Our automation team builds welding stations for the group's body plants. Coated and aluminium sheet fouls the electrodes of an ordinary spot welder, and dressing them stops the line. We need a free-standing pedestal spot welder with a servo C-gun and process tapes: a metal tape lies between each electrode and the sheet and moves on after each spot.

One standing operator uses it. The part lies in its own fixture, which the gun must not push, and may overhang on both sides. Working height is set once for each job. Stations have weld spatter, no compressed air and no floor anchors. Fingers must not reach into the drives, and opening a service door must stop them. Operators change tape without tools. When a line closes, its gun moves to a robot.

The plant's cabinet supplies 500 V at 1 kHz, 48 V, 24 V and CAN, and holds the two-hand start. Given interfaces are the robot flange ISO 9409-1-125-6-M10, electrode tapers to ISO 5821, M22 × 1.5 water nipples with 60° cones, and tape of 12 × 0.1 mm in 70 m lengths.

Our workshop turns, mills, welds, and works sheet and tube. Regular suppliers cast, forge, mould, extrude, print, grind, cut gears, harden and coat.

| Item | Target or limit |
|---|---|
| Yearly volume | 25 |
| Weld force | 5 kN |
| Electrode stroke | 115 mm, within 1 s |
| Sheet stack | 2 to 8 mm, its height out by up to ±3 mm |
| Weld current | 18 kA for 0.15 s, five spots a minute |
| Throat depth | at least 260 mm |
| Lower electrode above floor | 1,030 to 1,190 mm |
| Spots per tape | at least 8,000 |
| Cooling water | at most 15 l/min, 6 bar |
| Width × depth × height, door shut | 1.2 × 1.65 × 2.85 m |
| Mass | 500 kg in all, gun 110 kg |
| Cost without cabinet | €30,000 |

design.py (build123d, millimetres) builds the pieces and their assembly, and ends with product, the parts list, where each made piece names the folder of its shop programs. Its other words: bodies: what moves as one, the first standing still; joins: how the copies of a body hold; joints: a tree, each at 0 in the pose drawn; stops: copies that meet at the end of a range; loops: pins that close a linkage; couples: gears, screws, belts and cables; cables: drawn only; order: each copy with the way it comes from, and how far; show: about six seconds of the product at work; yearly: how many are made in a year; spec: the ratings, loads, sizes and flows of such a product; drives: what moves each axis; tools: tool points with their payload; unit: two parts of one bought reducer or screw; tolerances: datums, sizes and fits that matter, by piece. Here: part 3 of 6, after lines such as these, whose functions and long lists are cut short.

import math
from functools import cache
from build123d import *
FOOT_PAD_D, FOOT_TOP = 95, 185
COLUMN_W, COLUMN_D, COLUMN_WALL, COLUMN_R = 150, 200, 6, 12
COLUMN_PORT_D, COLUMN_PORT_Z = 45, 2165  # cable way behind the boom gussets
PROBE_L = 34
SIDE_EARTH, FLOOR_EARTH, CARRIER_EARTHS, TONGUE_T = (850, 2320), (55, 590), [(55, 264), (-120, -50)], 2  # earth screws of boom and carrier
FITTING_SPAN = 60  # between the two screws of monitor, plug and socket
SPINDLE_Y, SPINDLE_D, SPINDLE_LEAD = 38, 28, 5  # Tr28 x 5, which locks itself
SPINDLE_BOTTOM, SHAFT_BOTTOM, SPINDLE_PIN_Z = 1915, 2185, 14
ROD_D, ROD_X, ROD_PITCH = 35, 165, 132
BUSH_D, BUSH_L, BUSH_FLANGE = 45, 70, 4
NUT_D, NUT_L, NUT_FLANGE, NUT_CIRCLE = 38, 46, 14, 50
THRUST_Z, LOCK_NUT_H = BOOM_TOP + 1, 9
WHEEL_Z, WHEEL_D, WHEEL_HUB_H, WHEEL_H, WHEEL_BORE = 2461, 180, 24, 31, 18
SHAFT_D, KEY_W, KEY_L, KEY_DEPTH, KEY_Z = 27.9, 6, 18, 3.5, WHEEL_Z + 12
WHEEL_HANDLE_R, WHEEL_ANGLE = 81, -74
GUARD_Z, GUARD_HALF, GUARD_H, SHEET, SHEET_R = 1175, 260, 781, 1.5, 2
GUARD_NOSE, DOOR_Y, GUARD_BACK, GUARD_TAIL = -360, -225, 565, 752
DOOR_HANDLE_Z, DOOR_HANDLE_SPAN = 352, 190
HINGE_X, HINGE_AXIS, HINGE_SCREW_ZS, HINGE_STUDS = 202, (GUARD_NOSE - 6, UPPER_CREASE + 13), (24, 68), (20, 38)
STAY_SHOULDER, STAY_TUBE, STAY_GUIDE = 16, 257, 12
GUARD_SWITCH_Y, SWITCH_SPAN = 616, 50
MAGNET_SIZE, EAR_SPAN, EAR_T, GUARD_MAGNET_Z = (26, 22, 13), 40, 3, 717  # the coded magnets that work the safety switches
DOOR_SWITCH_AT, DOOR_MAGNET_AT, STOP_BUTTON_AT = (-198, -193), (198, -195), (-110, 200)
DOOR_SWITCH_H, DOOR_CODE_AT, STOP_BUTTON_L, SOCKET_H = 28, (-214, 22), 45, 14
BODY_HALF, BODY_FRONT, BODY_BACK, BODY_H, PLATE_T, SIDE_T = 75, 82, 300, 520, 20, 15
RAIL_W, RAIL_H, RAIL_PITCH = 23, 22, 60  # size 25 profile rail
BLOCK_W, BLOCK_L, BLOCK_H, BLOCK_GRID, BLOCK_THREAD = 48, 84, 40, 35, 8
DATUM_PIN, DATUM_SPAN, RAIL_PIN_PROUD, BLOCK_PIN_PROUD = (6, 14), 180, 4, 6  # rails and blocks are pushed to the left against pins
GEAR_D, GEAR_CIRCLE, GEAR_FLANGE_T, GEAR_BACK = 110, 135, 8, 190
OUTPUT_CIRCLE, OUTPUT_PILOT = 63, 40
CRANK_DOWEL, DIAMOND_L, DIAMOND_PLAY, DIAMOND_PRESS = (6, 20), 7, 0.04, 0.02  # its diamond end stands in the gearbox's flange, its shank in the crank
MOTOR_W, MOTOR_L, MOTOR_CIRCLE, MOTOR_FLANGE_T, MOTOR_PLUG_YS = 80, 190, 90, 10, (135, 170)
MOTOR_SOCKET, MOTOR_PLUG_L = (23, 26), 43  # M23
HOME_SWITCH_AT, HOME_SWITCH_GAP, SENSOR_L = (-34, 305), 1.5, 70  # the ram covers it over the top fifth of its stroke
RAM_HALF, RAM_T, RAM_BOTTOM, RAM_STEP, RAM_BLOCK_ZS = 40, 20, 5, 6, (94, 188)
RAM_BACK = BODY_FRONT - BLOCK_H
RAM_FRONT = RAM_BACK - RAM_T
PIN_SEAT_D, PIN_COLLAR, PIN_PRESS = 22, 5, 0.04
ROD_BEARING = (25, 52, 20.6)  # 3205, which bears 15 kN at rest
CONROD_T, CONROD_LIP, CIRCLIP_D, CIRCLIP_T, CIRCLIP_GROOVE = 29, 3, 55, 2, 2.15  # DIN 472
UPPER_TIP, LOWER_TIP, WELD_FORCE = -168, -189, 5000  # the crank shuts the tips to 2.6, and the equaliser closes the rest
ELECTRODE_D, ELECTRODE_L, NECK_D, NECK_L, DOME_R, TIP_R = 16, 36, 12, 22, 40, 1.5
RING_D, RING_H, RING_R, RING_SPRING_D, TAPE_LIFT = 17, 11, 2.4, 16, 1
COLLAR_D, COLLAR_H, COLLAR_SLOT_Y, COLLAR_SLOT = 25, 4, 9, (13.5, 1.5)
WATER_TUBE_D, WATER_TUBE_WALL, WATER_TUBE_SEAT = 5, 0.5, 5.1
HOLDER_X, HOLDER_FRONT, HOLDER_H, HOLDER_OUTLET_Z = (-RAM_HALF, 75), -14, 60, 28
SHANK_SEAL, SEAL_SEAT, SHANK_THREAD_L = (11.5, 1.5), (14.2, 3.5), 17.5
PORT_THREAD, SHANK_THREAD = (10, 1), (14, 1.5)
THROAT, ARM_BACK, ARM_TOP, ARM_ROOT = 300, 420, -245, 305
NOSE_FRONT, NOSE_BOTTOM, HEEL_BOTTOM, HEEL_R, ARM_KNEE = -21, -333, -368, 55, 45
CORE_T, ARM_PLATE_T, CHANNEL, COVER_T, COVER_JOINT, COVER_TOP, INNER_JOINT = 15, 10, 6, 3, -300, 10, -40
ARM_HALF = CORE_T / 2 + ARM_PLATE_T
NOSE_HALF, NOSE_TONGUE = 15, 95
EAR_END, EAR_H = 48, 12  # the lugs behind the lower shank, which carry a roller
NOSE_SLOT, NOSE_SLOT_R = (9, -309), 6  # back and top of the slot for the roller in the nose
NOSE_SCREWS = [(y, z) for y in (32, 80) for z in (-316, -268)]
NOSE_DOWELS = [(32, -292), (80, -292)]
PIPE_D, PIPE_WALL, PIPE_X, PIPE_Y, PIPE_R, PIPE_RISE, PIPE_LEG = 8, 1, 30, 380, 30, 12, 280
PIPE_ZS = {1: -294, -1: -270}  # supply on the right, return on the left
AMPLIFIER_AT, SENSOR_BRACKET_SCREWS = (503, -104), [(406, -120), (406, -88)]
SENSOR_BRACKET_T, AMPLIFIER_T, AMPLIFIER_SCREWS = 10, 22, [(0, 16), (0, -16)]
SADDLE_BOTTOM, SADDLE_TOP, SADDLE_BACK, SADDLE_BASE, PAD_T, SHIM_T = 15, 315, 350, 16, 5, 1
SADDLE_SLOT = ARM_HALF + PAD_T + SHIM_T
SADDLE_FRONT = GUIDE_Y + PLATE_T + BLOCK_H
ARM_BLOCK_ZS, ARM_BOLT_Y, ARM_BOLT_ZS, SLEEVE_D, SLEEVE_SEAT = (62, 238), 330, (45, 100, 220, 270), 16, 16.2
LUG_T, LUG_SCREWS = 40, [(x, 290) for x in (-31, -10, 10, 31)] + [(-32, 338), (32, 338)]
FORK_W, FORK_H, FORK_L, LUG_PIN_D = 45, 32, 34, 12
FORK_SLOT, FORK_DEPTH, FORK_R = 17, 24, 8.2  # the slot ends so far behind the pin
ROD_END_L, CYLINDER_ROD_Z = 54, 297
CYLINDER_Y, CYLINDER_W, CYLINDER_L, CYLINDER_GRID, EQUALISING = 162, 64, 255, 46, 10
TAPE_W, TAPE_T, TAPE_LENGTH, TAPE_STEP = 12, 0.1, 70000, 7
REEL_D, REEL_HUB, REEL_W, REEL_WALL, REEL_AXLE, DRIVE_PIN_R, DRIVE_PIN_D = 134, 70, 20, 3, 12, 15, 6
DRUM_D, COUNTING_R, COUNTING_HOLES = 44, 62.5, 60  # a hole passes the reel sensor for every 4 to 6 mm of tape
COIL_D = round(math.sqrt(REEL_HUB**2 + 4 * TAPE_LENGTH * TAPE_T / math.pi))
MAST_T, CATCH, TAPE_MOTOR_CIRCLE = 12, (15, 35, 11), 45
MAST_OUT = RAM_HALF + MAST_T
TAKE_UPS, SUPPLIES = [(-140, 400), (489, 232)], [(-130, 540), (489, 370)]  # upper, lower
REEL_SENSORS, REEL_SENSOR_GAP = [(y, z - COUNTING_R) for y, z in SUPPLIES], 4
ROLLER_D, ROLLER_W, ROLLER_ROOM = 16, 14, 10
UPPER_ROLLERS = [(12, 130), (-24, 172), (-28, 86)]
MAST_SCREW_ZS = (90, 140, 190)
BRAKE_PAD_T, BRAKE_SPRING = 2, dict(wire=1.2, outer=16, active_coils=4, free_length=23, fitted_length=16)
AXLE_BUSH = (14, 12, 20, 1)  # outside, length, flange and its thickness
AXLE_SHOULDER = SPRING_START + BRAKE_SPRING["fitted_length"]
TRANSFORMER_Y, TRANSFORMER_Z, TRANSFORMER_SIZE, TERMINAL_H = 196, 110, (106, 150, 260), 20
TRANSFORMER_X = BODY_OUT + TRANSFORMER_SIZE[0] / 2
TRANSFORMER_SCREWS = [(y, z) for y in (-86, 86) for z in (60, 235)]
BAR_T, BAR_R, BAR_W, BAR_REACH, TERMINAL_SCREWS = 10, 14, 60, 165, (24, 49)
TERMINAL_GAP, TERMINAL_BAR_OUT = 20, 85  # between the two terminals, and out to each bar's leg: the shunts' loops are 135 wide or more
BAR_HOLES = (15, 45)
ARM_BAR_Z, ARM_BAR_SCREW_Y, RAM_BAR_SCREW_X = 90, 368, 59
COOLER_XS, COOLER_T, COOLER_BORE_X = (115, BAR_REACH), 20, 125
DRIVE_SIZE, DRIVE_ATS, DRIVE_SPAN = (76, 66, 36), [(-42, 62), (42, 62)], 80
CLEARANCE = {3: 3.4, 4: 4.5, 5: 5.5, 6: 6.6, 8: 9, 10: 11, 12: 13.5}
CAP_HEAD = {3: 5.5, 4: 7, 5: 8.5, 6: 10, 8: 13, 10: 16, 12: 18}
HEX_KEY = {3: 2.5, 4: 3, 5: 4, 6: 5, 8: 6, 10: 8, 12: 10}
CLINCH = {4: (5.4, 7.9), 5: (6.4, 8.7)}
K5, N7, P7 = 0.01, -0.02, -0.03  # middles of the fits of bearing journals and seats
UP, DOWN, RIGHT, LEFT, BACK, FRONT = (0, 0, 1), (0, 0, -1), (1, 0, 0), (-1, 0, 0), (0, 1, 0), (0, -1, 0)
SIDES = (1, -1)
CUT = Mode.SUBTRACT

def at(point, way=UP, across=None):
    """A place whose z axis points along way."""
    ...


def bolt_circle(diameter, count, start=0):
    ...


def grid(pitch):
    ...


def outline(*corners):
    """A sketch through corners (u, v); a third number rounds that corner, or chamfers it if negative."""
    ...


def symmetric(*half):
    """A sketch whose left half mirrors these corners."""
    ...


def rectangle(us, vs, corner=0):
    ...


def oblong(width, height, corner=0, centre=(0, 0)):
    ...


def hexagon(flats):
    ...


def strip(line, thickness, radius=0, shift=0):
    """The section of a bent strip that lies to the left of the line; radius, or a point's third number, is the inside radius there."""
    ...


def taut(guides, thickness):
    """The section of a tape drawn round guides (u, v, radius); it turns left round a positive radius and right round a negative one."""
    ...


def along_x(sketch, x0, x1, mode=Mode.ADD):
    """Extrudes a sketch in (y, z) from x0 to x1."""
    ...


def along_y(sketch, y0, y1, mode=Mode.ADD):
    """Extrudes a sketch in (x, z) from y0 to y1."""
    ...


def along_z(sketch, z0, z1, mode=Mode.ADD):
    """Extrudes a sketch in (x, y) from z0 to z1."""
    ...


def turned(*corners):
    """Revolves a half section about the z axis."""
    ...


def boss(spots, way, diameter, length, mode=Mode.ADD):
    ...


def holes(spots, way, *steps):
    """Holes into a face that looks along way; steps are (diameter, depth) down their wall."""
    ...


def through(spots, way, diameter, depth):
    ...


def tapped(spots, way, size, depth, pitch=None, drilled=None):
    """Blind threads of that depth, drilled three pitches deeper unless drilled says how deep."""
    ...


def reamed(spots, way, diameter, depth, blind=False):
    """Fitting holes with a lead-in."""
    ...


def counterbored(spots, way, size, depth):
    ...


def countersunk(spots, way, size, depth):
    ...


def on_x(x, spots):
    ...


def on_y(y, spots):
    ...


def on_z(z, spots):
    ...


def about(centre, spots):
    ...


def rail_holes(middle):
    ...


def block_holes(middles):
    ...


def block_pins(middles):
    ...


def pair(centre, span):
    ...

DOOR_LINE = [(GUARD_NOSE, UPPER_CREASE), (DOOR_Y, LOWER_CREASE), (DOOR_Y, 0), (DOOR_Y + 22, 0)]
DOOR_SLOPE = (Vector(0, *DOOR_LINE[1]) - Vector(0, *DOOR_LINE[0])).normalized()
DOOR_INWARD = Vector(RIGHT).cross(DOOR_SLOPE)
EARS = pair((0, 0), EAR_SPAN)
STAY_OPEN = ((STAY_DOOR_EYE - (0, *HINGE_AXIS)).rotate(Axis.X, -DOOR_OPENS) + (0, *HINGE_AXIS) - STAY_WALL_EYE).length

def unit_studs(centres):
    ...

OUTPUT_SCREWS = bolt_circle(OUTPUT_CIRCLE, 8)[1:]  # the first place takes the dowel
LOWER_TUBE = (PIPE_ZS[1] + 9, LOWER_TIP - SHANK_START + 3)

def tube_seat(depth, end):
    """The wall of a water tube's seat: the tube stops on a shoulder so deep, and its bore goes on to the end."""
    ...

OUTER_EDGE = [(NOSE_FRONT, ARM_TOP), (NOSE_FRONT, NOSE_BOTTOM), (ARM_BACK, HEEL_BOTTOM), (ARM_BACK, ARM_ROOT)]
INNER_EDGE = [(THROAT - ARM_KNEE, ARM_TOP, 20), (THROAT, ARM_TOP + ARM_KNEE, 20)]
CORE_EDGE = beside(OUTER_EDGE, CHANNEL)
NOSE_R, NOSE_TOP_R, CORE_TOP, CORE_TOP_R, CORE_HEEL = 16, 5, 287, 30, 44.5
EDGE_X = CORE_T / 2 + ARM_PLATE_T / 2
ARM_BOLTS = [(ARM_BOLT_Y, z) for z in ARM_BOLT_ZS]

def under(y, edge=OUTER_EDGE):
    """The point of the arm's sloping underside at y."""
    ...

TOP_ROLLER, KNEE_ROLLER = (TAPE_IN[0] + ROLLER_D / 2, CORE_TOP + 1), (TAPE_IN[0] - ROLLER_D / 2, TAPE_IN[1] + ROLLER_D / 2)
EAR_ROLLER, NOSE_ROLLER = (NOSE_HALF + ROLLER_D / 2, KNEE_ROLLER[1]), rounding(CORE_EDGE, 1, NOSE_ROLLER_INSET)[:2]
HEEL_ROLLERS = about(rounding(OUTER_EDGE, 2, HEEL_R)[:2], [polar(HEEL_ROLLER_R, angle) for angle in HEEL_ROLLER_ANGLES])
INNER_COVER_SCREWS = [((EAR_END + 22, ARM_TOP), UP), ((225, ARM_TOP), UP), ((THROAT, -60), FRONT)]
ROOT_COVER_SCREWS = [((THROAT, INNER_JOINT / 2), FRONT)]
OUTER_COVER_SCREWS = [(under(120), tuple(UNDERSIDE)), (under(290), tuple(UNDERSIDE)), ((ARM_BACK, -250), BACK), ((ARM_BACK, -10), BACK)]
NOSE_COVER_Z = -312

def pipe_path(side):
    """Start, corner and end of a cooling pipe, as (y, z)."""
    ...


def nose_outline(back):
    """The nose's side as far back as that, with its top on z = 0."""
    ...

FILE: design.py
def make_arm_nose():
    """Copper end of the arm, whose top is z = 0. Water comes in from the right, rises in the inner tube and leaves to the left."""
    low = lambda p: (p[0], p[1] - ARM_TOP)
    inlet, outlet = PIPE_ZS[1] - ARM_TOP, PIPE_ZS[-1] - ARM_TOP
    with BuildPart() as part:
        along_x(nose_outline(NOSE_HALF), -ARM_HALF, ARM_HALF)
        along_x(outline((NOSE_HALF, -CHANNEL), low(under(NOSE_HALF, CORE_EDGE)), low(under(NOSE_TONGUE, CORE_EDGE)), (NOSE_TONGUE, -CHANNEL)), -CORE_T / 2, CORE_T / 2)
        tapped([(0, 0, 0)], UP, SHANK_THREAD[0], 20, SHANK_THREAD[1], drilled=30)
        holes([(0, 0, 0)], UP, (SEAL_SEAT[0] + 0.6, 0), (SEAL_SEAT[0], 0.3), SEAL_SEAT)
        holes([(0, 0, -30)], UP, (WATER_TUBE_SEAT, 0), *tube_seat(ARM_TOP - 30 - LOWER_TUBE[0], -inlet - 30))
        tapped([(ARM_HALF, 0, inlet)], RIGHT, PORT_THREAD[0], 9, PORT_THREAD[1], drilled=ARM_HALF + 2)
        tapped([(-ARM_HALF, 0, outlet)], LEFT, PORT_THREAD[0], 9, PORT_THREAD[1], drilled=ARM_HALF - 3)
        through(on_x(CORE_T / 2, map(low, NOSE_SCREWS)), RIGHT, CLEARANCE[6], CORE_T)
        reamed(on_x(CORE_T / 2, map(low, NOSE_DOWELS)), RIGHT, 8, CORE_T)
        tapped([(s * EDGE_X, -NOSE_HALF, NOSE_COVER_Z - ARM_TOP) for s in SIDES], FRONT, 3, 9)
        reamed(on_x(ARM_HALF, [low(NOSE_ROLLER)]), RIGHT, 5, 2 * ARM_HALF)
        along_z(rectangle((-CORE_T / 2, CORE_T / 2), (-2 * NOSE_HALF, NOSE_SLOT[0]), NOSE_SLOT_R), HEEL_BOTTOM - ARM_TOP, NOSE_SLOT[1] - ARM_TOP, CUT)
    return part.part


def cover_holes(screws):
    for (y, z), way in screws:
        through([Vector(s * EDGE_X, y, z) + Vector(way) * COVER_T for s in SIDES], way, CLEARANCE[3], COVER_T)


def make_inner_cover():
    """Shuts the inner channel up to just under the guard's floor, so that it comes off with the guard in place."""
    with BuildPart() as part:
        along_x(strip([(EAR_END + 12, ARM_TOP), *[(*p[:2], p[2] - COVER_T) for p in INNER_EDGE], (THROAT, INNER_JOINT)], COVER_T), 0.5 - ARM_HALF, ARM_HALF - 0.5)
        cover_holes(INNER_COVER_SCREWS)
    return part.part


def make_root_cover():
    """Shuts the inner channel where it passes the guard's floor."""
    with BuildPart() as part:
        along_x(rectangle((THROAT - COVER_T, THROAT), (INNER_JOINT + 0.5, 0)), 0.5 - ARM_HALF, ARM_HALF - 0.5)
        cover_holes(ROOT_COVER_SCREWS)
    return part.part


def make_outer_cover():
    """Shuts the outer channel from the nose round the heel; two ribs carry the channel on round the nose."""
    line = [(ARM_BACK, COVER_JOINT), (*OUTER_EDGE[2], HEEL_R), (*OUTER_EDGE[1], NOSE_R), OUTER_EDGE[0]]
    rib = [OUTER_EDGE[0], (*OUTER_EDGE[1], NOSE_R), under(NOSE_HALF - 0.5), under(NOSE_HALF - 0.5, CORE_EDGE), (*CORE_EDGE[1], NOSE_R - CHANNEL), CORE_EDGE[0]]
    with BuildPart() as part:
        along_x(strip(line, COVER_T), 0.5 - ARM_HALF, ARM_HALF - 0.5)
        for s in SIDES:
            along_x(outline(*rib), s * CORE_T / 2, s * (ARM_HALF - 0.5))
        cover_holes(OUTER_COVER_SCREWS[:2])
        through([(s * EDGE_X, NOSE_FRONT - COVER_T, NOSE_COVER_Z) for s in SIDES], FRONT, CLEARANCE[3], COVER_T + CHANNEL)
    return part.part


def make_back_cover():
    """Shuts the outer channel above the heel; its round end turns the tape off to the reel."""
    with BuildPart() as part:
        along_x(rectangle((ARM_BACK, ARM_BACK + COVER_T), (COVER_JOINT + 0.5, COVER_TOP)), 0.5 - ARM_HALF, ARM_HALF - 0.5)
        boss([(0.5 - CORE_T / 2, ARM_BACK + 2, COVER_TOP)], RIGHT, 8, CORE_T - 1)
        cover_holes(OUTER_COVER_SCREWS[2:])
    return part.part


def make_cooling_pipe():
    start, corner, end = (Vector(0, y, z - PIPE_ZS[1]) for y, z in pipe_path(1))
    with BuildPart() as part:
        with BuildLine() as path:
            FilletPolyline(start, corner, end, radius=PIPE_R)
        with BuildSketch(Plane(origin=start, z_dir=corner - start)):
            Circle(PIPE_D / 2)
            Circle(PIPE_D / 2 - PIPE_WALL, mode=CUT)
        sweep(path=path.line)
    return part.part


def make_sensor_bracket():
    """Holds the force amplifier behind the arm."""
    y, z = AMPLIFIER_AT
    with BuildPart() as part:
        along_z(rectangle((392 - y, 28), (-29, 29), 4), 0, SENSOR_BRACKET_T)
        through(on_z(0, about((-y, -z), SENSOR_BRACKET_SCREWS)), DOWN, CLEARANCE[4], SENSOR_BRACKET_T)
        through(on_z(0, AMPLIFIER_SCREWS), DOWN, 5, SENSOR_BRACKET_T)
    return part.part


def make_saddle():
    """Rides on the equaliser's two blocks and holds the arm's root between its cheeks; its base is y = 0."""
    slot, depth = SADDLE_SLOT, SADDLE_BACK - SADDLE_FRONT
    bolts = about((-SADDLE_FRONT, 0), ARM_BOLTS)
    with BuildPart() as part:
        along_z(symmetric((RAM_HALF, 0), (RAM_HALF, depth), (slot, depth), (slot, SADDLE_BASE)), SADDLE_BOTTOM, SADDLE_TOP)
        counterbored(on_y(SADDLE_BASE, block_holes(ARM_BLOCK_ZS)), BACK, 6, SADDLE_BASE)
        reamed(on_y(0, block_pins(ARM_BLOCK_ZS)), FRONT, DATUM_PIN[0], DATUM_PIN[1] - BLOCK_PIN_PROUD, blind=True)
        through(on_x(RAM_HALF, bolts), RIGHT, CLEARANCE[10], RAM_HALF - slot)
        through(on_x(-RAM_HALF, bolts), LEFT, 10, RAM_HALF - slot)
        tapped(on_z(SADDLE_TOP, about((0, -SADDLE_FRONT), LUG_SCREWS)), UP, 8, 23)
    return part.part


def make_insulating_pad():
    with BuildPart() as part:
        along_z(rectangle((THROAT - 1.5 - ARM_BOLT_Y, SADDLE_BACK + 3 - ARM_BOLT_Y), (SADDLE_BOTTOM, ARM_ROOT), 3), 0, PAD_T)
        through([(0, z, PAD_T) for z in ARM_BOLT_ZS], UP, SLEEVE_SEAT, PAD_T)
    return part.part


def make_arm_shim():
    """Slid in between pad and cheek. The fitter picks both from stock of 0.1 to 2 mm, so that they fill the slot and bring the tips in line."""
    with BuildPart() as part:
        along_z(rectangle((THROAT + 2 - ARM_BOLT_Y, SADDLE_BACK - ARM_BOLT_Y), (ARM_BOLT_ZS[0] - 15, ARM_BOLT_ZS[-1] + 15), 5), 0, SHIM_T)
        through([(0, z, SHIM_T) for z in ARM_BOLT_ZS], UP, 10.5, SHIM_T)
    return part.part


def make_insulating_sleeve():
    length = 2 * (ARM_HALF + PAD_T) - 1
    with BuildPart() as part:
        turned((10.2, 0), (SLEEVE_D, 0, -0.5), (SLEEVE_D, length, -0.5), (10.2, length))
    return part.part


def lug_outline():
    return symmetric((FORK_W / 2, -FORK_H / 2, 5), (FORK_W / 2, FORK_L, 40), (RAM_HALF, 105, 40), (RAM_HALF, SADDLE_BACK - CYLINDER_Y, 5))


def make_equaliser_lug():
    """Reaches from the saddle's top to the cylinder; the ball of a rod end sits in its fork, so that the rod is only pushed."""
    with BuildPart() as part:
        along_z(lug_outline(), 0, LUG_T)
        along_z(rectangle((-RAM_HALF, RAM_HALF), (-FORK_H / 2, FORK_L)), FORK_H, LUG_T, CUT)
        reamed([(FORK_W / 2, 0, FORK_H / 2)], RIGHT, LUG_PIN_D, FORK_W)
        along_z(oblong(FORK_SLOT, 2 * FORK_DEPTH, FORK_R), 0, FORK_H, CUT)
        through(on_z(LUG_T, about((0, -CYLINDER_Y), LUG_SCREWS)), UP, CLEARANCE[8], LUG_T)
    return part.part


# ================================================================ tape drives
TAPE_MOTOR_SCREWS = bolt_circle(TAPE_MOTOR_CIRCLE, 4, 45)
MAST_SCREWS = [(RAM_FRONT + RAM_T / 2, z) for z in MAST_SCREW_ZS]
SET_SCREW_Z = 32


def reel_seats(k):
    """In a mast that lies on z = 0: the seat of catch and motor, which the catch enters from the reel's side; that of the supply axle's bush; the reel sensor's hole."""
    reamed(on_z(0, [TAKE_UPS[k]]), DOWN, CATCH[1] + P7, MAST_T)
    through(on_z(MAST_T, about(TAKE_UPS[k], TAPE_MOTOR_SCREWS)), UP, CLEARANCE[4], MAST_T)
    reamed(on_z(MAST_T, [SUPPLIES[k]]), UP, AXLE_BUSH[0], MAST_T)
    through(on_z(MAST_T, [REEL_SENSORS[k]]), UP, 8.5, MAST_T)


def make_upper_mast():
    """Rides on the ram's edge with both upper reels, so that the stroke makes no slack."""
    with BuildPart() as part:
        along_z(outline((RAM_BACK, 72, 4), (RAM_BACK, 205, 8), (-20, 290, 40), (-95, 420, 60), (-108, 563, 18), (-152, 563, 18), (-178, 372, 35), (-62, 270, 60), (-48, 72, 10)), 0, MAST_T)
        reel_seats(0)
        reamed(on_z(MAST_T, UPPER_ROLLERS), UP, 8, MAST_T)
        through(on_z(MAST_T, MAST_SCREWS), UP, CLEARANCE[6], MAST_T)
    return part.part


def make_lower_mast():
    """Shares the arm's two upper bolts."""
    with BuildPart() as part:
        along_z(outline((310, 198, 10), (523, 198, 25), (512, 392, 18), (468, 392, 18), (445, 292, 30), (310, 292, 10)), 0, MAST_T)
        reel_seats(1)
        through(on_z(MAST_T, ARM_BOLTS[2:]), UP, CLEARANCE[10], MAST_T)
    return part.part


def make_reel():
    """All four are alike and come off by a knurled nut, so a full one is exchanged with its tape on it."""
    with BuildPart() as part:
        turned((REEL_AXLE + 0.2, -REEL_W / 2), (REEL_D, -REEL_W / 2), (REEL_D, REEL_WALL - REEL_W / 2, -1), (REEL_HUB, REEL_WALL - REEL_W / 2),
               (REEL_HUB, REEL_W / 2 - REEL_WALL), (REEL_D, REEL_W / 2 - REEL_WALL, -1), (REEL_D, REEL_W / 2), (REEL_AXLE + 0.2, REEL_W / 2))
        through(on_z(REEL_W / 2, bolt_circle(94, 6, 30)), UP, 20, REEL_W)
        through(on_z(REEL_W / 2, bolt_circle(2 * COUNTING_R, COUNTING_HOLES)), UP, 3.5, REEL_W)
        through([(DRIVE_PIN_R, 0, REEL_W / 2)], UP, DRIVE_PIN_D + 0.5, REEL_W)
        along_z(oblong(24, 1.2, centre=(-REEL_HUB / 2, 0)), REEL_WALL - REEL_W / 2, REEL_W / 2 - REEL_WALL, CUT)  # takes the tape's folded end
    return part.part


def reel_spigot():
    """The half section's corners from the thread for the knurled nut to the drum that the reel lies on; z = 0 is the reel's middle."""
    face = REEL_W / 2
    return (0, -28), (8, -28, -0.8), (8, 1 - face - 2.5), (6.4, 1 - face - 2.5), (6.4, 1 - face), (REEL_AXLE - 0.05, 1 - face, -0.5), (REEL_AXLE - 0.05, face), (DRUM_D, face, -0.5)


def make_drive_hub():
    """The catch is pressed onto it with retaining compound; it is set on the gearmotor's flat and turns the reel by a pin."""
    face, back = REEL_W / 2, MAST_OUT - 2.5
    with BuildPart() as part:
        turned(*reel_spigot(), (DRUM_D, face + 6, -0.5), (20, face + 6), (20, MAST_OUT - 2 - CATCH[2]), (CATCH[0] + K5, MAST_OUT - 2 - CATCH[2]), (CATCH[0] + K5, back, -0.5), (0, back))
        reamed([(0, 0, back)], UP, 8, 25, blind=True)
        through([(0, 10, SET_SCREW_Z)], BACK, 6, 10)
        reamed([(DRIVE_PIN_R, 0, face)], DOWN, DRIVE_PIN_D, 6)
    return part.part


def make_supply_axle():
    """Turns with its reel in a bush. A spring behind the mast draws its drum onto the felt; the spring's nut stops on a shoulder and stays on at a tape change."""
    disc, journal, end = RAM_HALF - BRAKE_PAD_T, REEL_AXLE - 0.03, AXLE_SHOULDER + 14
    with BuildPart() as part:
        turned(*reel_spigot(), (DRUM_D, disc, -0.5), (journal, disc), (journal, AXLE_SHOULDER, -0.5), (6.4, AXLE_SHOULDER), (6.4, AXLE_SHOULDER + 2.5), (8, AXLE_SHOULDER + 2.5), (8, end, -0.8), (0, end))
        reamed([(DRIVE_PIN_R, 0, REEL_W / 2)], DOWN, DRIVE_PIN_D, 6, blind=True)
    return part.part


def make_brake_pad():
    with BuildPart() as part:
        turned((16, 0), (39, 0), (39, BRAKE_PAD_T), (16, BRAKE_PAD_T))
    return part.part


def make_brake_spring():
    outer, length = BRAKE_SPRING["outer"], BRAKE_SPRING["fitted_length"]
    inner = outer - 2 * BRAKE_SPRING["wire"]
    with BuildPart() as part:
        turned((inner, 0), (outer, 0), (outer, length), (inner, length))
    return part.part


def make_roller():
    with BuildPart() as part:
        turned((5.1, -ROLLER_W / 2, -0.3), (ROLLER_D, -ROLLER_W / 2, -0.5), (ROLLER_D, ROLLER_W / 2, -0.5), (5.1, ROLLER_W / 2, -0.3))
    return part.part


def make_roller_axle():
    """Pressed into the upper mast; an E-clip keeps the roller on; z = 0 is the roller's middle."""
    end, seat = ROLLER_W / 2 + 0.15, 8 + PIN_PRESS
    with BuildPart() as part:
        turned((0, -end - 2.5), (5, -end - 2.5, -0.3), (5, -end - 0.75), (4, -end - 0.75), (4, -end), (5, -end), (5, end), (12, end, -0.5), (12, RAM_HALF),
               (seat, RAM_HALF), (seat, MAST_OUT - 0.5, -0.5), (0, MAST_OUT - 0.5))
    return part.part


# ================================================================ secondary circuit
# Bars, sleeves and the nose's tongue are tinned, the aluminium under them is brushed and greased, and every screw and nut on copper has a conical washer.
RAM_BAR_Y = HOLDER_FRONT - BAR_T
TERMINAL_Z = TRANSFORMER_Z - TERMINAL_H


def make_ram_bar():
    with BuildPart() as part:
        along_z(rectangle((44, BAR_REACH), (0, BAR_W), 4), 0, BAR_T)
        through([(RAM_BAR_SCREW_X, v, BAR_T) for v in BAR_HOLES], UP, CLEARANCE[8], BAR_T)
        through([(TRANSFORMER_X, v, BAR_T) for v in BAR_HOLES], UP, CLEARANCE[8], BAR_T)
    return part.part


def make_arm_bar():
    """Its foot, x = 0, lies on the arm's side."""
    foot, back = ARM_BAR_SCREW_Y - 12 - ARM_BACK, 0
    with BuildPart() as part:
        along_z(strip([(BAR_REACH - ARM_HALF, back), (0, back), (0, foot)], BAR_T, BAR_R), 0, BAR_W)
        through([(BAR_T, ARM_BAR_SCREW_Y - ARM_BACK, z) for z in BAR_HOLES], RIGHT, CLEARANCE[8], BAR_T)
        through([(TRANSFORMER_X - ARM_HALF, back, z) for z in BAR_HOLES], BACK, CLEARANCE[8], BAR_T)
    return part.part


def make_bar_cooler():
    """The arm's water passes through it first and takes the heat of shunt and bar. It is the nut of the shunt's screws; its back is y = 0."""
    with BuildPart() as part:
        along_z(rectangle(COOLER_XS, (-COOLER_T, 0)), 0, BAR_W)
        for z, way in ((BAR_W, UP), (0, DOWN)):
            tapped([(COOLER_BORE_X, -COOLER_T / 2, z)], way, PORT_THREAD[0], 10, PORT_THREAD[1], drilled=BAR_W / 2 + 1)
        through([(TRANSFORMER_X, 0, z) for z in BAR_HOLES], BACK, 8, COOLER_T)
    return part.part


def make_terminal_bar():
    """Its top, z = 0, lies under a terminal of the transformer."""
    low = RAM_BOTTOM - TERMINAL_Z
    with BuildPart() as part:
        along_x(strip([(TERMINAL_BAR_OUT, low), (TERMINAL_BAR_OUT, 0), (TERMINAL_GAP / 2, 0)], BAR_T, BAR_R), -25, 25)
        through([(0, y, 0) for y in TERMINAL_SCREWS], UP, CLEARANCE[10], BAR_T)
        through([(0, TERMINAL_BAR_OUT, low + z) for z in BAR_HOLES], BACK, CLEARANCE[8], BAR_T)
    return part.part


# ================================================================ standard parts
@cache
def make_cap_screw(size, length):
    with BuildPart() as part:
        turned((0, -length), (size, -length, -min(0.6, 0.12 * size)), (size, 0), (CAP_HEAD[size], 0), (CAP_HEAD[size], size, -0.1 * size), (0, size))
        along_z(hexagon(HEX_KEY[size]), 0.45 * size, size, CUT)
    return part.part


@cache
def make_button_screw(size, length):
    head, height = {3: (5.7, 1.65), 4: (7.6, 2.2), 5: (9.5, 2.75), 6: (10.5, 3.3)}[size]
    with BuildPart() as part:
        turned((0, -length), (size, -length, -0.4), (size, 0), (head, 0), (head, 0.15 * height), (0.85 * head, 0.55 * height), (0.5 * head, height), (0, height))
        along_z(hexagon(0.6 * size), 0.3 * height, height, CUT)
    return part.part


@cache
def make_countersunk_screw(size, length):
    with BuildPart() as part:
        turned((0, -length), (size, -length, -0.5), (size, -0.62 * size), (2.24 * size, 0), (0, 0))
        along_z(hexagon(0.65 * size), -0.44 * size, 0, CUT)
    return part.part


@cache
def make_hex_bolt(size, length, flats=18, height=7.5):
    with BuildPart() as part:
        turned((0, -length), (size, -length, -0.6), (size, 0), (0, 0))
        along_z(hexagon(flats), 0, height)
    return part.part


def make_set_screw(size, length):
    with BuildPart() as part:
        turned((0, -length), (size, -length, -0.45), (size, 0), (0, 0))
        along_z(hexagon(size / 2), -2, 0, CUT)
    return part.part


@cache
def make_nut(size, flats, height, insert=0):
    with BuildPart() as part:
        along_z(hexagon(flats), 0, height)
        if insert:
            boss([(0, 0, height)], UP, flats - 0.5, insert)
        through([(0, 0, 0)], DOWN, size, height + insert)
    return part.part


def make_knurled_nut():
    with BuildPart() as part:
        turned((8, 0), (16, 0), (16, 10.4), (32, 10.4), (32, 18.4), (8, 18.4))
    return part.part


def make_thumb_screw():
    with BuildPart() as part:
        turned((0, -10), (5, -10, -0.5), (5, 0), (10, 0), (10, 7.5), (20, 7.5, -0.4), (20, 11.5, -0.4), (0, 11.5))
    return part.part


@cache
def make_ring(bore, outside, height):
    """Washers, standoffs and the rings of bearings."""
    with BuildPart() as part:
        turned((bore, 0), (outside, 0), (outside, height), (bore, height))
    return part.part


@cache
def make_rod_bearing(diameter):
    land, band, width = 33.6, 42, ROD_BEARING[2]
    with BuildPart() as part:
        turned((diameter, 0), (land, 0), (land, 3), (band, 3), (band, width - 3), (land, width - 3), (land, width), (diameter, width))
    return part.part


@cache
def make_dowel(diameter, length):
    with BuildPart() as part:
        turned((0, 0), (diameter, 0, -0.1 * diameter), (diameter, length, -0.1 * diameter), (0, length))
    return part.part


def make_diamond_pin(diameter, length):
    """Its lower end is relieved along x and bears on two lands, so that it sets the crank's angle and leaves the centring to the pilot."""
    lands, shank, across, along = diameter - DIAMOND_PLAY, diameter + DIAMOND_PRESS, 0.4 * diameter, 0.8 * diameter
    with BuildPart() as part:
        turned((0, 0), (lands, 0, -0.5), (lands, DIAMOND_L), (shank, DIAMOND_L), (shank, length, -0.5), (0, length))
        for s in SIDES:
            along_z(outline((0, -along), (s * diameter, -along), (s * diameter, along), (0, along), (s * across, 0)), 0, DIAMOND_L, CUT)
    return part.part


def make_spring_pin(diameter, length):
    """Drawn as its hole closes it."""
    outside = diameter + PIN_PRESS
    with BuildPart() as part:
        turned((0.6 * diameter, 0), (outside, 0, -0.6), (outside, length, -0.6), (0.6 * diameter, length))
        along_z(rectangle((0, diameter), (-0.1, 0.1)), 0, length, CUT)
    return part.part


def make_stud(size, length):
    with BuildPart() as part:
        turned((0, 0), (size, 0), (size, length, -0.45), (0, length))
    return part.part


def make_clinch_nut(size):
    shank, body = CLINCH[size]
    with BuildPart() as part:
        turned((size, -0.9), (shank, -0.9), (shank, 0), (body, 0), (body, 2), (size, 2))
    return part.part


def make_e_clip():
    with BuildPart() as part:
        turned((4, 0), (9, 0), (9, 0.7), (4, 0.7))
        along_z(rectangle((0, 5), (-1.65, 1.65)), 0, 0.7, CUT)
    return part.part


def make_circlip():
    with BuildPart() as part:
        turned((47, 0), (CIRCLIP_D, 0), (CIRCLIP_D, CIRCLIP_T), (47, CIRCLIP_T))
        along_z(rectangle((0, 30), (-5, 5)), 0, CIRCLIP_T, CUT)
    return part.part


@cache
def make_o_ring(bore, cord):
    with BuildPart() as part:
        Torus((bore + cord) / 2, cord / 2)
    return part.part


def make_key():
    with BuildPart() as part:
        along_x(oblong(KEY_W, KEY_L, KEY_W / 2), 0, KEY_W)
    return part.part


def make_lock_nut():
    with BuildPart() as part:
        turned((20, 0), (26, 0), (32, 1.5), (32, LOCK_NUT_H), (20, LOCK_NUT_H))
        with PolarLocations(16, 4):
            Box(4, 4, 2 * LOCK_NUT_H, mode=CUT)
    return part.part


@cache
def make_gland(thread):
    flats, height, bore = {12: (15, 22, 8), 20: (24, 28, 13), 25: (29, 32, 17), 40: (46, 48, 24)}[thread]
    with BuildPart() as part:
        turned((0, -8), (thread, -8), (thread, 0), (0.9 * flats, 0), (0.9 * flats, 5.5), (1.12 * flats, 5.5), (1.12 * flats, height - 5), (0.8 * flats, height), (0, height))
        along_z(hexagon(flats), 0, 3.5)
        through([(0, 0, height)], UP, bore, height + 8)
    return part.part


# ================================================================ bought units of the stand and guard
def make_foot_pad():
    with BuildPart() as part:
        turned((0, 0), (FOOT_PAD_D, 0, 2), (FOOT_PAD_D, 11, 4), (36, 24, 3), (14, 24), (14, 12), (0, 12))
    return part.part


def make_foot_stud():
    with BuildPart() as part:
        turned((0, 12), (14, 12), (14, 26), (16, 26), (16, FOOT_TOP, -1.5), (0, FOOT_TOP))
        along_z(hexagon(19), 26, 38)
    return part.part


def make_guide_bush():
    """Flanged bronze with graphite plugs; z = 0 is under its flange."""
    with BuildPart() as part:
        turned((ROD_D + 0.08, -BUSH_L, -1), (BUSH_D + PIN_PRESS, -BUSH_L, -1), (BUSH_D + PIN_PRESS, 0), (58, 0), (58, BUSH_FLANGE), (ROD_D + 0.08, BUSH_FLANGE, -1))
        with Locations(*[Rot(Z=45 * k + 22.5 * row) * at((BUSH_D / 2, 0, 8 + 11 * row - BUSH_L), RIGHT) for row in range(4) for k in range(8)]):
            Cylinder(4, 2, mode=CUT)
    return part.part


def make_lead_screw():
    """Rolled Tr28 x 5 with a plain, cross-drilled end; z = 0 is its shoulder."""
    length = SHAFT_BOTTOM - SPINDLE_BOTTOM
    with BuildPart() as part:
        turned((0, -length), (SPINDLE_D, -length, -2), (SPINDLE_D, 0), (15.98, 0), (15.98, 26, -1), (0, 26))
        through([(8, 0, SPINDLE_PIN_Z)], RIGHT, 6, 16)
    return part.part


def make_lead_nut():
    with BuildPart() as part:
        turned((SPINDLE_D + 0.1, -NUT_FLANGE), (62, -NUT_FLANGE), (62, 0), (NUT_D, 0), (NUT_D, NUT_L - NUT_FLANGE, -1), (SPINDLE_D + 0.1, NUT_L - NUT_FLANGE))
        through(on_z(0, bolt_circle(NUT_CIRCLE, 6)), UP, CLEARANCE[6], NUT_FLANGE)
    return part.part

def make_handwheel():
    """Two dished spokes; one carries the handle."""
    rim = WHEEL_D / 2 - 16
    with BuildPart() as part:
        turned((2 * rim, WHEEL_H - 17, 4), (WHEEL_D, WHEEL_H - 17, 5), (WHEEL_D, WHEEL_H, 3), (2 * rim, WHEEL_H, 2))
        along_y(symmetric((20, 4), (rim + 5, WHEEL_H - 14), (rim + 5, WHEEL_H - 3), (20, 17)), -16, 16)
        boss([(0, 0, 0)], UP, 44, WHEEL_HUB_H)
        reamed([(0, 0, 0)], DOWN, WHEEL_BORE, WHEEL_HUB_H)
        along_z(rectangle((0, WHEEL_BORE / 2 + 2.8), (-3, 3)), 0, WHEEL_HUB_H, CUT)
        through([(WHEEL_HANDLE_R, 0, WHEEL_H)], UP, 8, 13)
    return part.part


def make_wheel_handle():
    with BuildPart() as part:
        turned((0, -11), (8, -11), (8, 0), (14, 0), (14, 3), (19, 5), (22, 78, 6), (0, 78))
    return part.part


def make_hinge_strap():
    """The hinge's fixed part, about its pin."""
    with BuildPart() as part:
        along_y(rectangle((-15, 15), (-6, 82), 4), -2, 6)
        boss([(-15, 0, 0)], RIGHT, 12, 30)
        along_x(rectangle((-7, 7), (-7, 7)), -7.1, 7.1, CUT)
        boss([(-8, 0, 0)], RIGHT, 5, 16)
        countersunk([(0, -2, z) for z in HINGE_SCREW_ZS], FRONT, 5, 8)
    return part.part


def make_hinge_leaf():
    """The moving part passes the fascia's notch and lies inside the door."""
    crease = Vector(0, *DOOR_LINE[0]) - Vector(0, *HINGE_AXIS) + DOOR_INWARD * SHEET
    corners = [crease, crease + DOOR_SLOPE * 48, crease + DOOR_SLOPE * 48 + DOOR_INWARD * 5, crease + DOOR_INWARD * 5]
    with BuildPart() as part:
        along_x(outline((-2, -4), *[(p.Y, p.Z) for p in corners], (4, 3)), -7, 7)
        boss([(-7, 0, 0)], RIGHT, 11, 14)
        through([(7, 0, 0)], RIGHT, 5.05, 14)
        through([crease + DOOR_SLOPE * run for run in HINGE_STUDS], tuple(-DOOR_INWARD), CLEARANCE[4], 5)
    return part.part


def stay_eye():
    width = STAY_SHOULDER - 0.2
    boss([(-width / 2, 0, 0)], RIGHT, 14, width)
    through([(width / 2, 0, 0)], RIGHT, 6.05, width)


def make_stay_rod():
    """From the gas spring's lower eye to its piston, which stops the open door."""
    piston = STAY_OPEN - STAY_TUBE + STAY_GUIDE
    with BuildPart() as part:
        turned((0, 0), (10, 0), (10, 22), (6, 22), (6, piston), (12.95, piston), (12.95, piston + 8), (0, piston + 8))
        stay_eye()
    return part.part


def make_stay_tube():
    with BuildPart() as part:
        turned((0, 0), (10, 0), (10, 22), (15, 22, -1), (15, STAY_TUBE, -1), (6.05, STAY_TUBE), (6.05, STAY_TUBE - STAY_GUIDE), (13, STAY_TUBE - STAY_GUIDE), (13, 28), (0, 28))
        stay_eye()
    return part.part


def make_shoulder_screw():
    end = -STAY_SHOULDER - 9.5
    with BuildPart() as part:
        turned((0, end), (5, end, -0.5), (5, -STAY_SHOULDER), (5.98, -STAY_SHOULDER), (5.98, 0), (10, 0), (10, 4.5, -0.5), (0, 4.5))
        along_z(hexagon(3), 2, 4.5, CUT)
    return part.part


def make_door_magnet():
    """Stands on z = 0, with its pole plates toward -y."""
    with BuildPart() as part:
        along_z(oblong(66, 28, 3), 0, 16)
        along_y(oblong(18, 12, centre=(0, 9)), -14, DOOR_Y + SHEET - DOOR_MAGNET_AT[1])
        through(on_z(0, pair((0, 0), SWITCH_SPAN)), DOWN, 4, 12)
    return part.part


def make_door_handle():
    half = DOOR_HANDLE_SPAN / 2 + 11
    with BuildPart() as part:
        along_y(outline((half, 0), (half, 44, 20), (-half, 44, 20), (-half, 0), (22 - half, 0), (22 - half, 28, 8), (half - 22, 28, 8), (half - 22, 0)), -11, 11)
        fillet([e for e in part.edges() if abs(abs(e.center().Y) - 11) < 0.01 and e.center().Z > 1], 5)
        through(on_z(0, pair((0, 0), DOOR_HANDLE_SPAN)), DOWN, 6, 14)
    return part.part


def make_door_switch():
    """Coded magnetic switch on z = 0, with its socket on top; it looks toward -y."""
    with BuildPart() as part:
        along_z(oblong(66, 28, 3), 0, DOOR_SWITCH_H)
        boss([(0, 0, DOOR_SWITCH_H)], UP, 12, SOCKET_H)
        through(on_z(0, pair((0, 0), SWITCH_SPAN)), DOWN, 4, 12)
    return part.part


def make_guard_switch():
    """Coded magnetic switch under the rail; it looks at the rear panel."""
    with BuildPart() as part:
        along_z(oblong(22, 70, 3), 0, -36)
        boss([(0, -5, -36)], DOWN, 20, 30)
        through([(0, s * SWITCH_SPAN / 2, 0) for s in SIDES], UP, CLEARANCE[4], 36)
    return part.part


def make_eared_unit(height, socket=False):
    """A coded magnet, or the hatch's switch with its socket on top."""
    with BuildPart() as part:
        along_z(oblong(*MAGNET_SIZE[:2], 2), 0, height)
        along_z(oblong(EAR_SPAN + 12, 14, 3), 0, EAR_T)
        through(on_z(EAR_T, EARS), UP, CLEARANCE[4], EAR_T)
        if socket:
            boss([(0, 0, height)], UP, 12, SOCKET_H)
    return part.part


def make_stop_button():
    with BuildPart() as part:
        turned((0, -STOP_BUTTON_L - SOCKET_H), (12, -STOP_BUTTON_L - SOCKET_H), (12, -STOP_BUTTON_L), (20, -STOP_BUTTON_L), (20, -14), (22, -14), (22, 0), (30, 0), (30, 12), (20, 12), (20, 20), (40, 20, 2), (40, 34, 8), (0, 34))
    return part.part


def make_wall_unit(size, *entries):
    """A flow monitor, plug or socket with two screw holes through it; entries: places, way, diameter and length of its cable entries."""
    with BuildPart() as part:
        along_z(oblong(*size[:2], 4), 0, size[2])
        fillet(part.edges().group_by(Axis.Z)[-1], 2)
        boss(*entries)
        counterbored(on_z(size[2], pair((0, 0), FITTING_SPAN)), UP, 6, size[2])
    return part.part


def make_earth_lug():
    """Lies on z = 0 with its barrel toward +x."""
    with BuildPart() as part:
        along_z(rectangle((-6, 14), (-6, 6), 5), 0, TONGUE_T)
        boss([(10, 0, 4.5)], RIGHT, 8, 14)
        through([(0, 0, TONGUE_T)], UP, CLEARANCE[6], TONGUE_T)
    return part.part


def make_grommet():
    """Snaps into a port of the column; z = 0 is the wall's outside."""
    bore, lip = COLUMN_PORT_D - 6, COLUMN_PORT_D + 7
    with BuildPart() as part:
        turned((bore, 2), (lip, 2, 1), (lip, 0), (COLUMN_PORT_D, 0), (COLUMN_PORT_D, -COLUMN_WALL), (lip - 2, -COLUMN_WALL), (lip - 5, -COLUMN_WALL - 2), (bore, -COLUMN_WALL - 2))
    return part.part


def make_valve():
    with BuildPart() as part:
        turned((0, -8), (10, -8), (10, 0), (22, 0), (24, 16), (24, 34), (19, 44), (19, 58), (15, 58), (15, 74), (0, 74))
        along_z(hexagon(22), 0, 10)
        along_z(hexagon(20), 44, 56)
        boss([(0, 0, 25)], BACK, 9, 16)
        along_y(oblong(8, 26, 3, (0, 25)), 15, 20)
        through([(0, 0, 74)], UP, 6, 82)
    return part.part


def make_water_nipple():
    """M14 x 1.5 to M22 x 1.5 with a 60 degree cone."""
    with BuildPart() as part:
        turned((9, -10), (14, -10, -1), (14, 0), (22, 0), (22, 20, -1), (18, 20), (9, 12))
        along_z(hexagon(24), 0, 7)
        through([(0, 0, 12)], UP, 9, 22)
    return part.part


def make_flow_probe():
    with BuildPart() as part:
        turned((0, -PROBE_L), (5, -PROBE_L), (5, -8), (10, -8), (10, 0), (14, 0), (14, 26, -1), (0, 26))
        along_z(hexagon(17), 0, 8)
    return part.part


def make_box_unit(size):
    """A servo drive, safety relay or terminal block with two mounting ears."""
    with BuildPart() as part:
        along_z(oblong(*size[:2], 2), 0, size[2])
        along_z(oblong(20, DRIVE_SPAN + 12, 3), 0, 3)
        through(on_z(3, unit_studs([(0, 0)])), UP, CLEARANCE[4], 3)
    return part.part


# ================================================================ bought units of the gun
def make_rail(length):
    """Size 25 profile rail along y, on z = 0."""
    half = RAIL_W / 2
    with BuildPart() as part:
        along_y(symmetric((half, 0), (half, 6), (half - 3, 9), (half - 3, 13), (half, 16), (half, RAIL_H, -2)), -length / 2, length / 2)
        holes(on_z(RAIL_H, rail_holes(0)), UP, (11, 0), (11, 9), (7, 9), (7, RAIL_H))
    return part.part


def make_rail_block():
    half = RAIL_W / 2 + 0.03
    with BuildPart() as part:
        along_y(rectangle((-BLOCK_W / 2, BLOCK_W / 2), (5.5, BLOCK_H)), -29, 29)
        along_y(rectangle((1 - BLOCK_W / 2, BLOCK_W / 2 - 1), (5.5, BLOCK_H - 1), -2), -BLOCK_L / 2, BLOCK_L / 2)  # end caps with wipers
        along_y(symmetric((half, 0), (half, 6.02), (half - 3, 9.02), (half - 3, 12.98), (half, 15.98), (half, RAIL_H + 0.03, -2)), -BLOCK_L / 2, BLOCK_L / 2, CUT)
        through(on_z(BLOCK_H, grid(BLOCK_GRID)), UP, 6, BLOCK_THREAD)
    return part.part


GEAR_L, GEAR_SEAT = GEAR_BACK - RAM_BACK, BODY_FRONT - RAM_BACK


def make_gearbox_case():
    """z = 0 is the output flange's face; the motor sits at +z."""
    with BuildPart() as part:
        turned((80.1, 4), (100, 4, -1), (100, GEAR_SEAT - GEAR_FLANGE_T), (145, GEAR_SEAT - GEAR_FLANGE_T, -1), (145, GEAR_SEAT), (GEAR_D - 0.02, GEAR_SEAT), (GEAR_D - 0.02, GEAR_SEAT + 20),
               (GEAR_D - 2, GEAR_SEAT + 22), (GEAR_D - 2, GEAR_L, -1), (70, GEAR_L), (70, GEAR_L - 4), (30, GEAR_L - 4), (30, GEAR_L - 4.9), (36.1, GEAR_L - 4.9), (36.1, 76.1), (86.1, 76.1), (86.1, 19.9), (80.1, 19.9))
        through(on_z(GEAR_SEAT, bolt_circle(GEAR_CIRCLE, 8, 22.5)), UP, CLEARANCE[5], GEAR_FLANGE_T)
        through(on_z(GEAR_L, bolt_circle(MOTOR_CIRCLE, 4, 45)), UP, 6, 14)
    return part.part


def make_gearbox_output():
    with BuildPart() as part:
        turned((0, -6), (OUTPUT_PILOT - 0.02, -6, -1), (OUTPUT_PILOT - 0.02, 0), (80, 0, -0.5), (80, 20), (86, 20), (86, 76), (0, 76))
        through(on_z(0, OUTPUT_SCREWS), DOWN, 6, 14)
        through([(OUTPUT_CIRCLE / 2, 0, 0)], DOWN, 6, 8)
    return part.part


def make_gearbox_input():
    with BuildPart() as part:
        turned((0, 76.2), (36, 76.2), (36, GEAR_L - 5), (19, GEAR_L - 5, -0.5), (19, GEAR_L - 36), (0, GEAR_L - 36))
        along_z(rectangle((0, 12.3), (-3, 3)), GEAR_L - 36, GEAR_L - 5, CUT)
    return part.part


def make_servo_motor():
    """z = 0 is its flange; the resolver and the power socket look toward -y."""
    with BuildPart() as part:
        along_z(oblong(MOTOR_W, MOTOR_W, 5), 0, MOTOR_FLANGE_T)
        along_z(oblong(MOTOR_W, MOTOR_W, -26), MOTOR_FLANGE_T, MOTOR_L)
        boss([(0, 0, 0)], DOWN, 69.98, 3)
        boss([(0, -MOTOR_W / 2, z) for z in MOTOR_PLUG_YS], FRONT, *MOTOR_SOCKET)
        holes([(0, 0, -3)], DOWN, (19.1, 0), (19.1, 22.9), (45.1, 22.9), (45.1, 123.1))
        through(on_z(MOTOR_FLANGE_T, bolt_circle(MOTOR_CIRCLE, 4, 45)), UP, CLEARANCE[6], MOTOR_FLANGE_T)
    return part.part


def make_servo_rotor():
    with BuildPart() as part:
        turned((0, -35), (19, -35, -1), (19, 20), (45, 20), (45, 120), (0, 120))
        along_x(oblong(6, 24, 3, (0, -20)), 0, 12)
    return part.part


def make_motor_plug():
    """z = 0 is the end of the socket that it is screwed on."""
    with BuildPart() as part:
        turned((MOTOR_SOCKET[0], -12), (27, -12, -1), (27, 8, -1), (24, 8), (24, MOTOR_PLUG_L - 10), (18, MOTOR_PLUG_L), (0, MOTOR_PLUG_L), (0, 0), (MOTOR_SOCKET[0], 0))
    return part.part


def make_barrel_sensor():
    """M8 x 1 from end to end; z = 0 is its sensing face."""
    with BuildPart() as part:
        turned((0, 0), (8, 0, -0.5), (8, SENSOR_L, -0.5), (0, SENSOR_L))
    return part.part


def make_cylinder_case():
    """Ball-screw cylinder with its servo motor and brake in line, standing on z = 0."""
    with BuildPart() as part:
        along_z(oblong(CYLINDER_W, CYLINDER_W, 4), 0, 24)
        along_z(oblong(CYLINDER_W - 4, CYLINDER_W - 4, -10), 24, 130)
        along_z(oblong(CYLINDER_W, CYLINDER_W, 8), 130, CYLINDER_L - 12)
        boss([(0, 0, CYLINDER_L - 12)], UP, 44, 12)
        boss([(0, 0, 0)], DOWN, 24.97, 4)
        boss([(2 - CYLINDER_W / 2, 0, 60)], LEFT, 22, 26)
        through([(0, 0, CYLINDER_L)], UP, 25.06, 80 + EQUALISING)
        through(on_z(0, grid(CYLINDER_GRID)), DOWN, 8, 18)
    return part.part


def make_cylinder_rod():
    """z = 0 is its end."""
    with BuildPart() as part:
        turned((0, -102), (25, -102), (25, 0, -1), (12, 0), (12, -24), (0, -24))
    return part.part


def make_rod_end():
    """ISO 12240-4, series K, about its ball, whose bore lies along x."""
    with BuildPart() as part:
        turned((0, -ROD_END_L), (12, -ROD_END_L, -1), (12, -21), (11, -20), (11, -14), (0, -14))
        boss([(-6, 0, 0)], RIGHT, 32, 12)
        boss([(-8, 0, 0)], RIGHT, 15.4, 16)
        through([(8, 0, 0)], RIGHT, LUG_PIN_D, 16)
    return part.part


def make_axle_bush():
    """ISO 3547; z = 0 is under its flange."""
    outside, length, flange, thickness = AXLE_BUSH
    with BuildPart() as part:
        turned((REEL_AXLE + 0.03, thickness - length), (outside + PIN_PRESS, thickness - length, -0.4), (outside + PIN_PRESS, 0), (flange, 0), (flange, thickness), (REEL_AXLE + 0.03, thickness, -0.4))
    return part.part


def make_tape_motor():
    """Planetary gearmotor with encoder; z = 0 is its flange, and its pilot stops the catch's outer ring. The reel sensor's cores join its lead in the encoder's cap."""
    with BuildPart() as part:
        turned((8.05, -1), (29, -1), (29, -2), (CATCH[1] - 0.05, -2), (CATCH[1] - 0.05, 0), (54, 0), (54, 42, -1), (42, 42), (42, 92), (38, 92), (38, 110, -2), (0, 110), (0, 20.1), (16.05, 20.1), (16.05, 7.9), (8.05, 7.9))
        boss([(0, 15, z) for z in (86, 101)], BACK, 12, 16)
        through(on_z(0, TAPE_MOTOR_SCREWS), DOWN, 4, 10)
    return part.part


def make_tape_motor_shaft():
    with BuildPart() as part:
        turned((0, -26), (8, -26, -0.5), (8, 8), (16, 8), (16, 20), (0, 20))
        along_z(rectangle((-4, 4), (3.2, 5)), -26, -8, CUT)
    return part.part


def make_tape_coil():
    with BuildPart() as part:
        turned((REEL_HUB, -TAPE_W / 2), (COIL_D, -TAPE_W / 2), (COIL_D, TAPE_W / 2), (REEL_HUB, TAPE_W / 2))
    return part.part


def over_tip(tip, way):
    """The tape's guides at an electrode, from its back to its front; way is 1 for the upper one and -1 for the lower."""
    ring, collar = (RING_D / 2 - RING_R, tip + way * (RING_R - TAPE_LIFT)), (COLLAR_SLOT_Y + 1.05, tip + way * NECK_L)
    return [(*collar, way * 0.3), (*ring, -way * RING_R), (-ring[0], ring[1], -way * RING_R), (-collar[0], collar[1], way * 0.3)]


def make_upper_tape():
    r = ROLLER_D / 2
    guides = [(*SUPPLIES[0], -COIL_D / 2), (*UPPER_ROLLERS[1], r), (*UPPER_ROLLERS[0], -r), *over_tip(UPPER_TIP, 1), (*UPPER_ROLLERS[2], r), (*TAKE_UPS[0], REEL_HUB / 2)]
    with BuildPart() as part:
        along_x(taut(guides, TAPE_T), -TAPE_W / 2, TAPE_W / 2)
    return part.part


def make_lower_tape():
    r = ROLLER_D / 2
    guides = [(*SUPPLIES[1], -COIL_D / 2), (*TOP_ROLLER, r), (*KNEE_ROLLER, -r), (*EAR_ROLLER, -r), *over_tip(LOWER_TIP, -1), (NOSE_TOP_R - NOSE_HALF, ARM_TOP - NOSE_TOP_R, NOSE_TOP_R),
              *[(*p, r) for p in (NOSE_ROLLER, *HEEL_ROLLERS)], (ARM_BACK + 2, COVER_TOP, -4), (*TAKE_UPS[1], -REEL_HUB / 2)]
    with BuildPart() as part:
        along_x(taut(guides, TAPE_T), -TAPE_W / 2, TAPE_W / 2)
    return part.part


PRIMARY_PLUG, TRANSFORMER_PORTS, TRANSFORMER_SOCKET = (-14, -30), [(-22, 50), (30, 50)], (34, -50)


def make_transformer():
    """Medium-frequency transformer with rectifier, current coil and thermal switches; z = 0 is the underside of its case."""
    width, depth, height = TRANSFORMER_SIZE
    with BuildPart() as part:
        along_z(oblong(width, depth, 6), 0, height)
        along_x(rectangle((-98, 98), (45, 250), 6), -width / 2, 10 - width / 2)
        through(on_x(-width / 2, TRANSFORMER_SCREWS), LEFT, CLEARANCE[10], 10)
        for s in SIDES:
            along_z(rectangle((-28, 28), (s * TERMINAL_GAP / 2, s * 72)), -TERMINAL_H, 0)
            through([(0, s * y, -TERMINAL_H) for y in TERMINAL_SCREWS], DOWN, 10, 24)
        boss(on_z(height, [PRIMARY_PLUG]), UP, 52, 50)
        boss(on_z(height, TRANSFORMER_PORTS), UP, 15, 26)
        boss(on_z(height, [TRANSFORMER_SOCKET]), UP, 12, SOCKET_H)
    return part.part
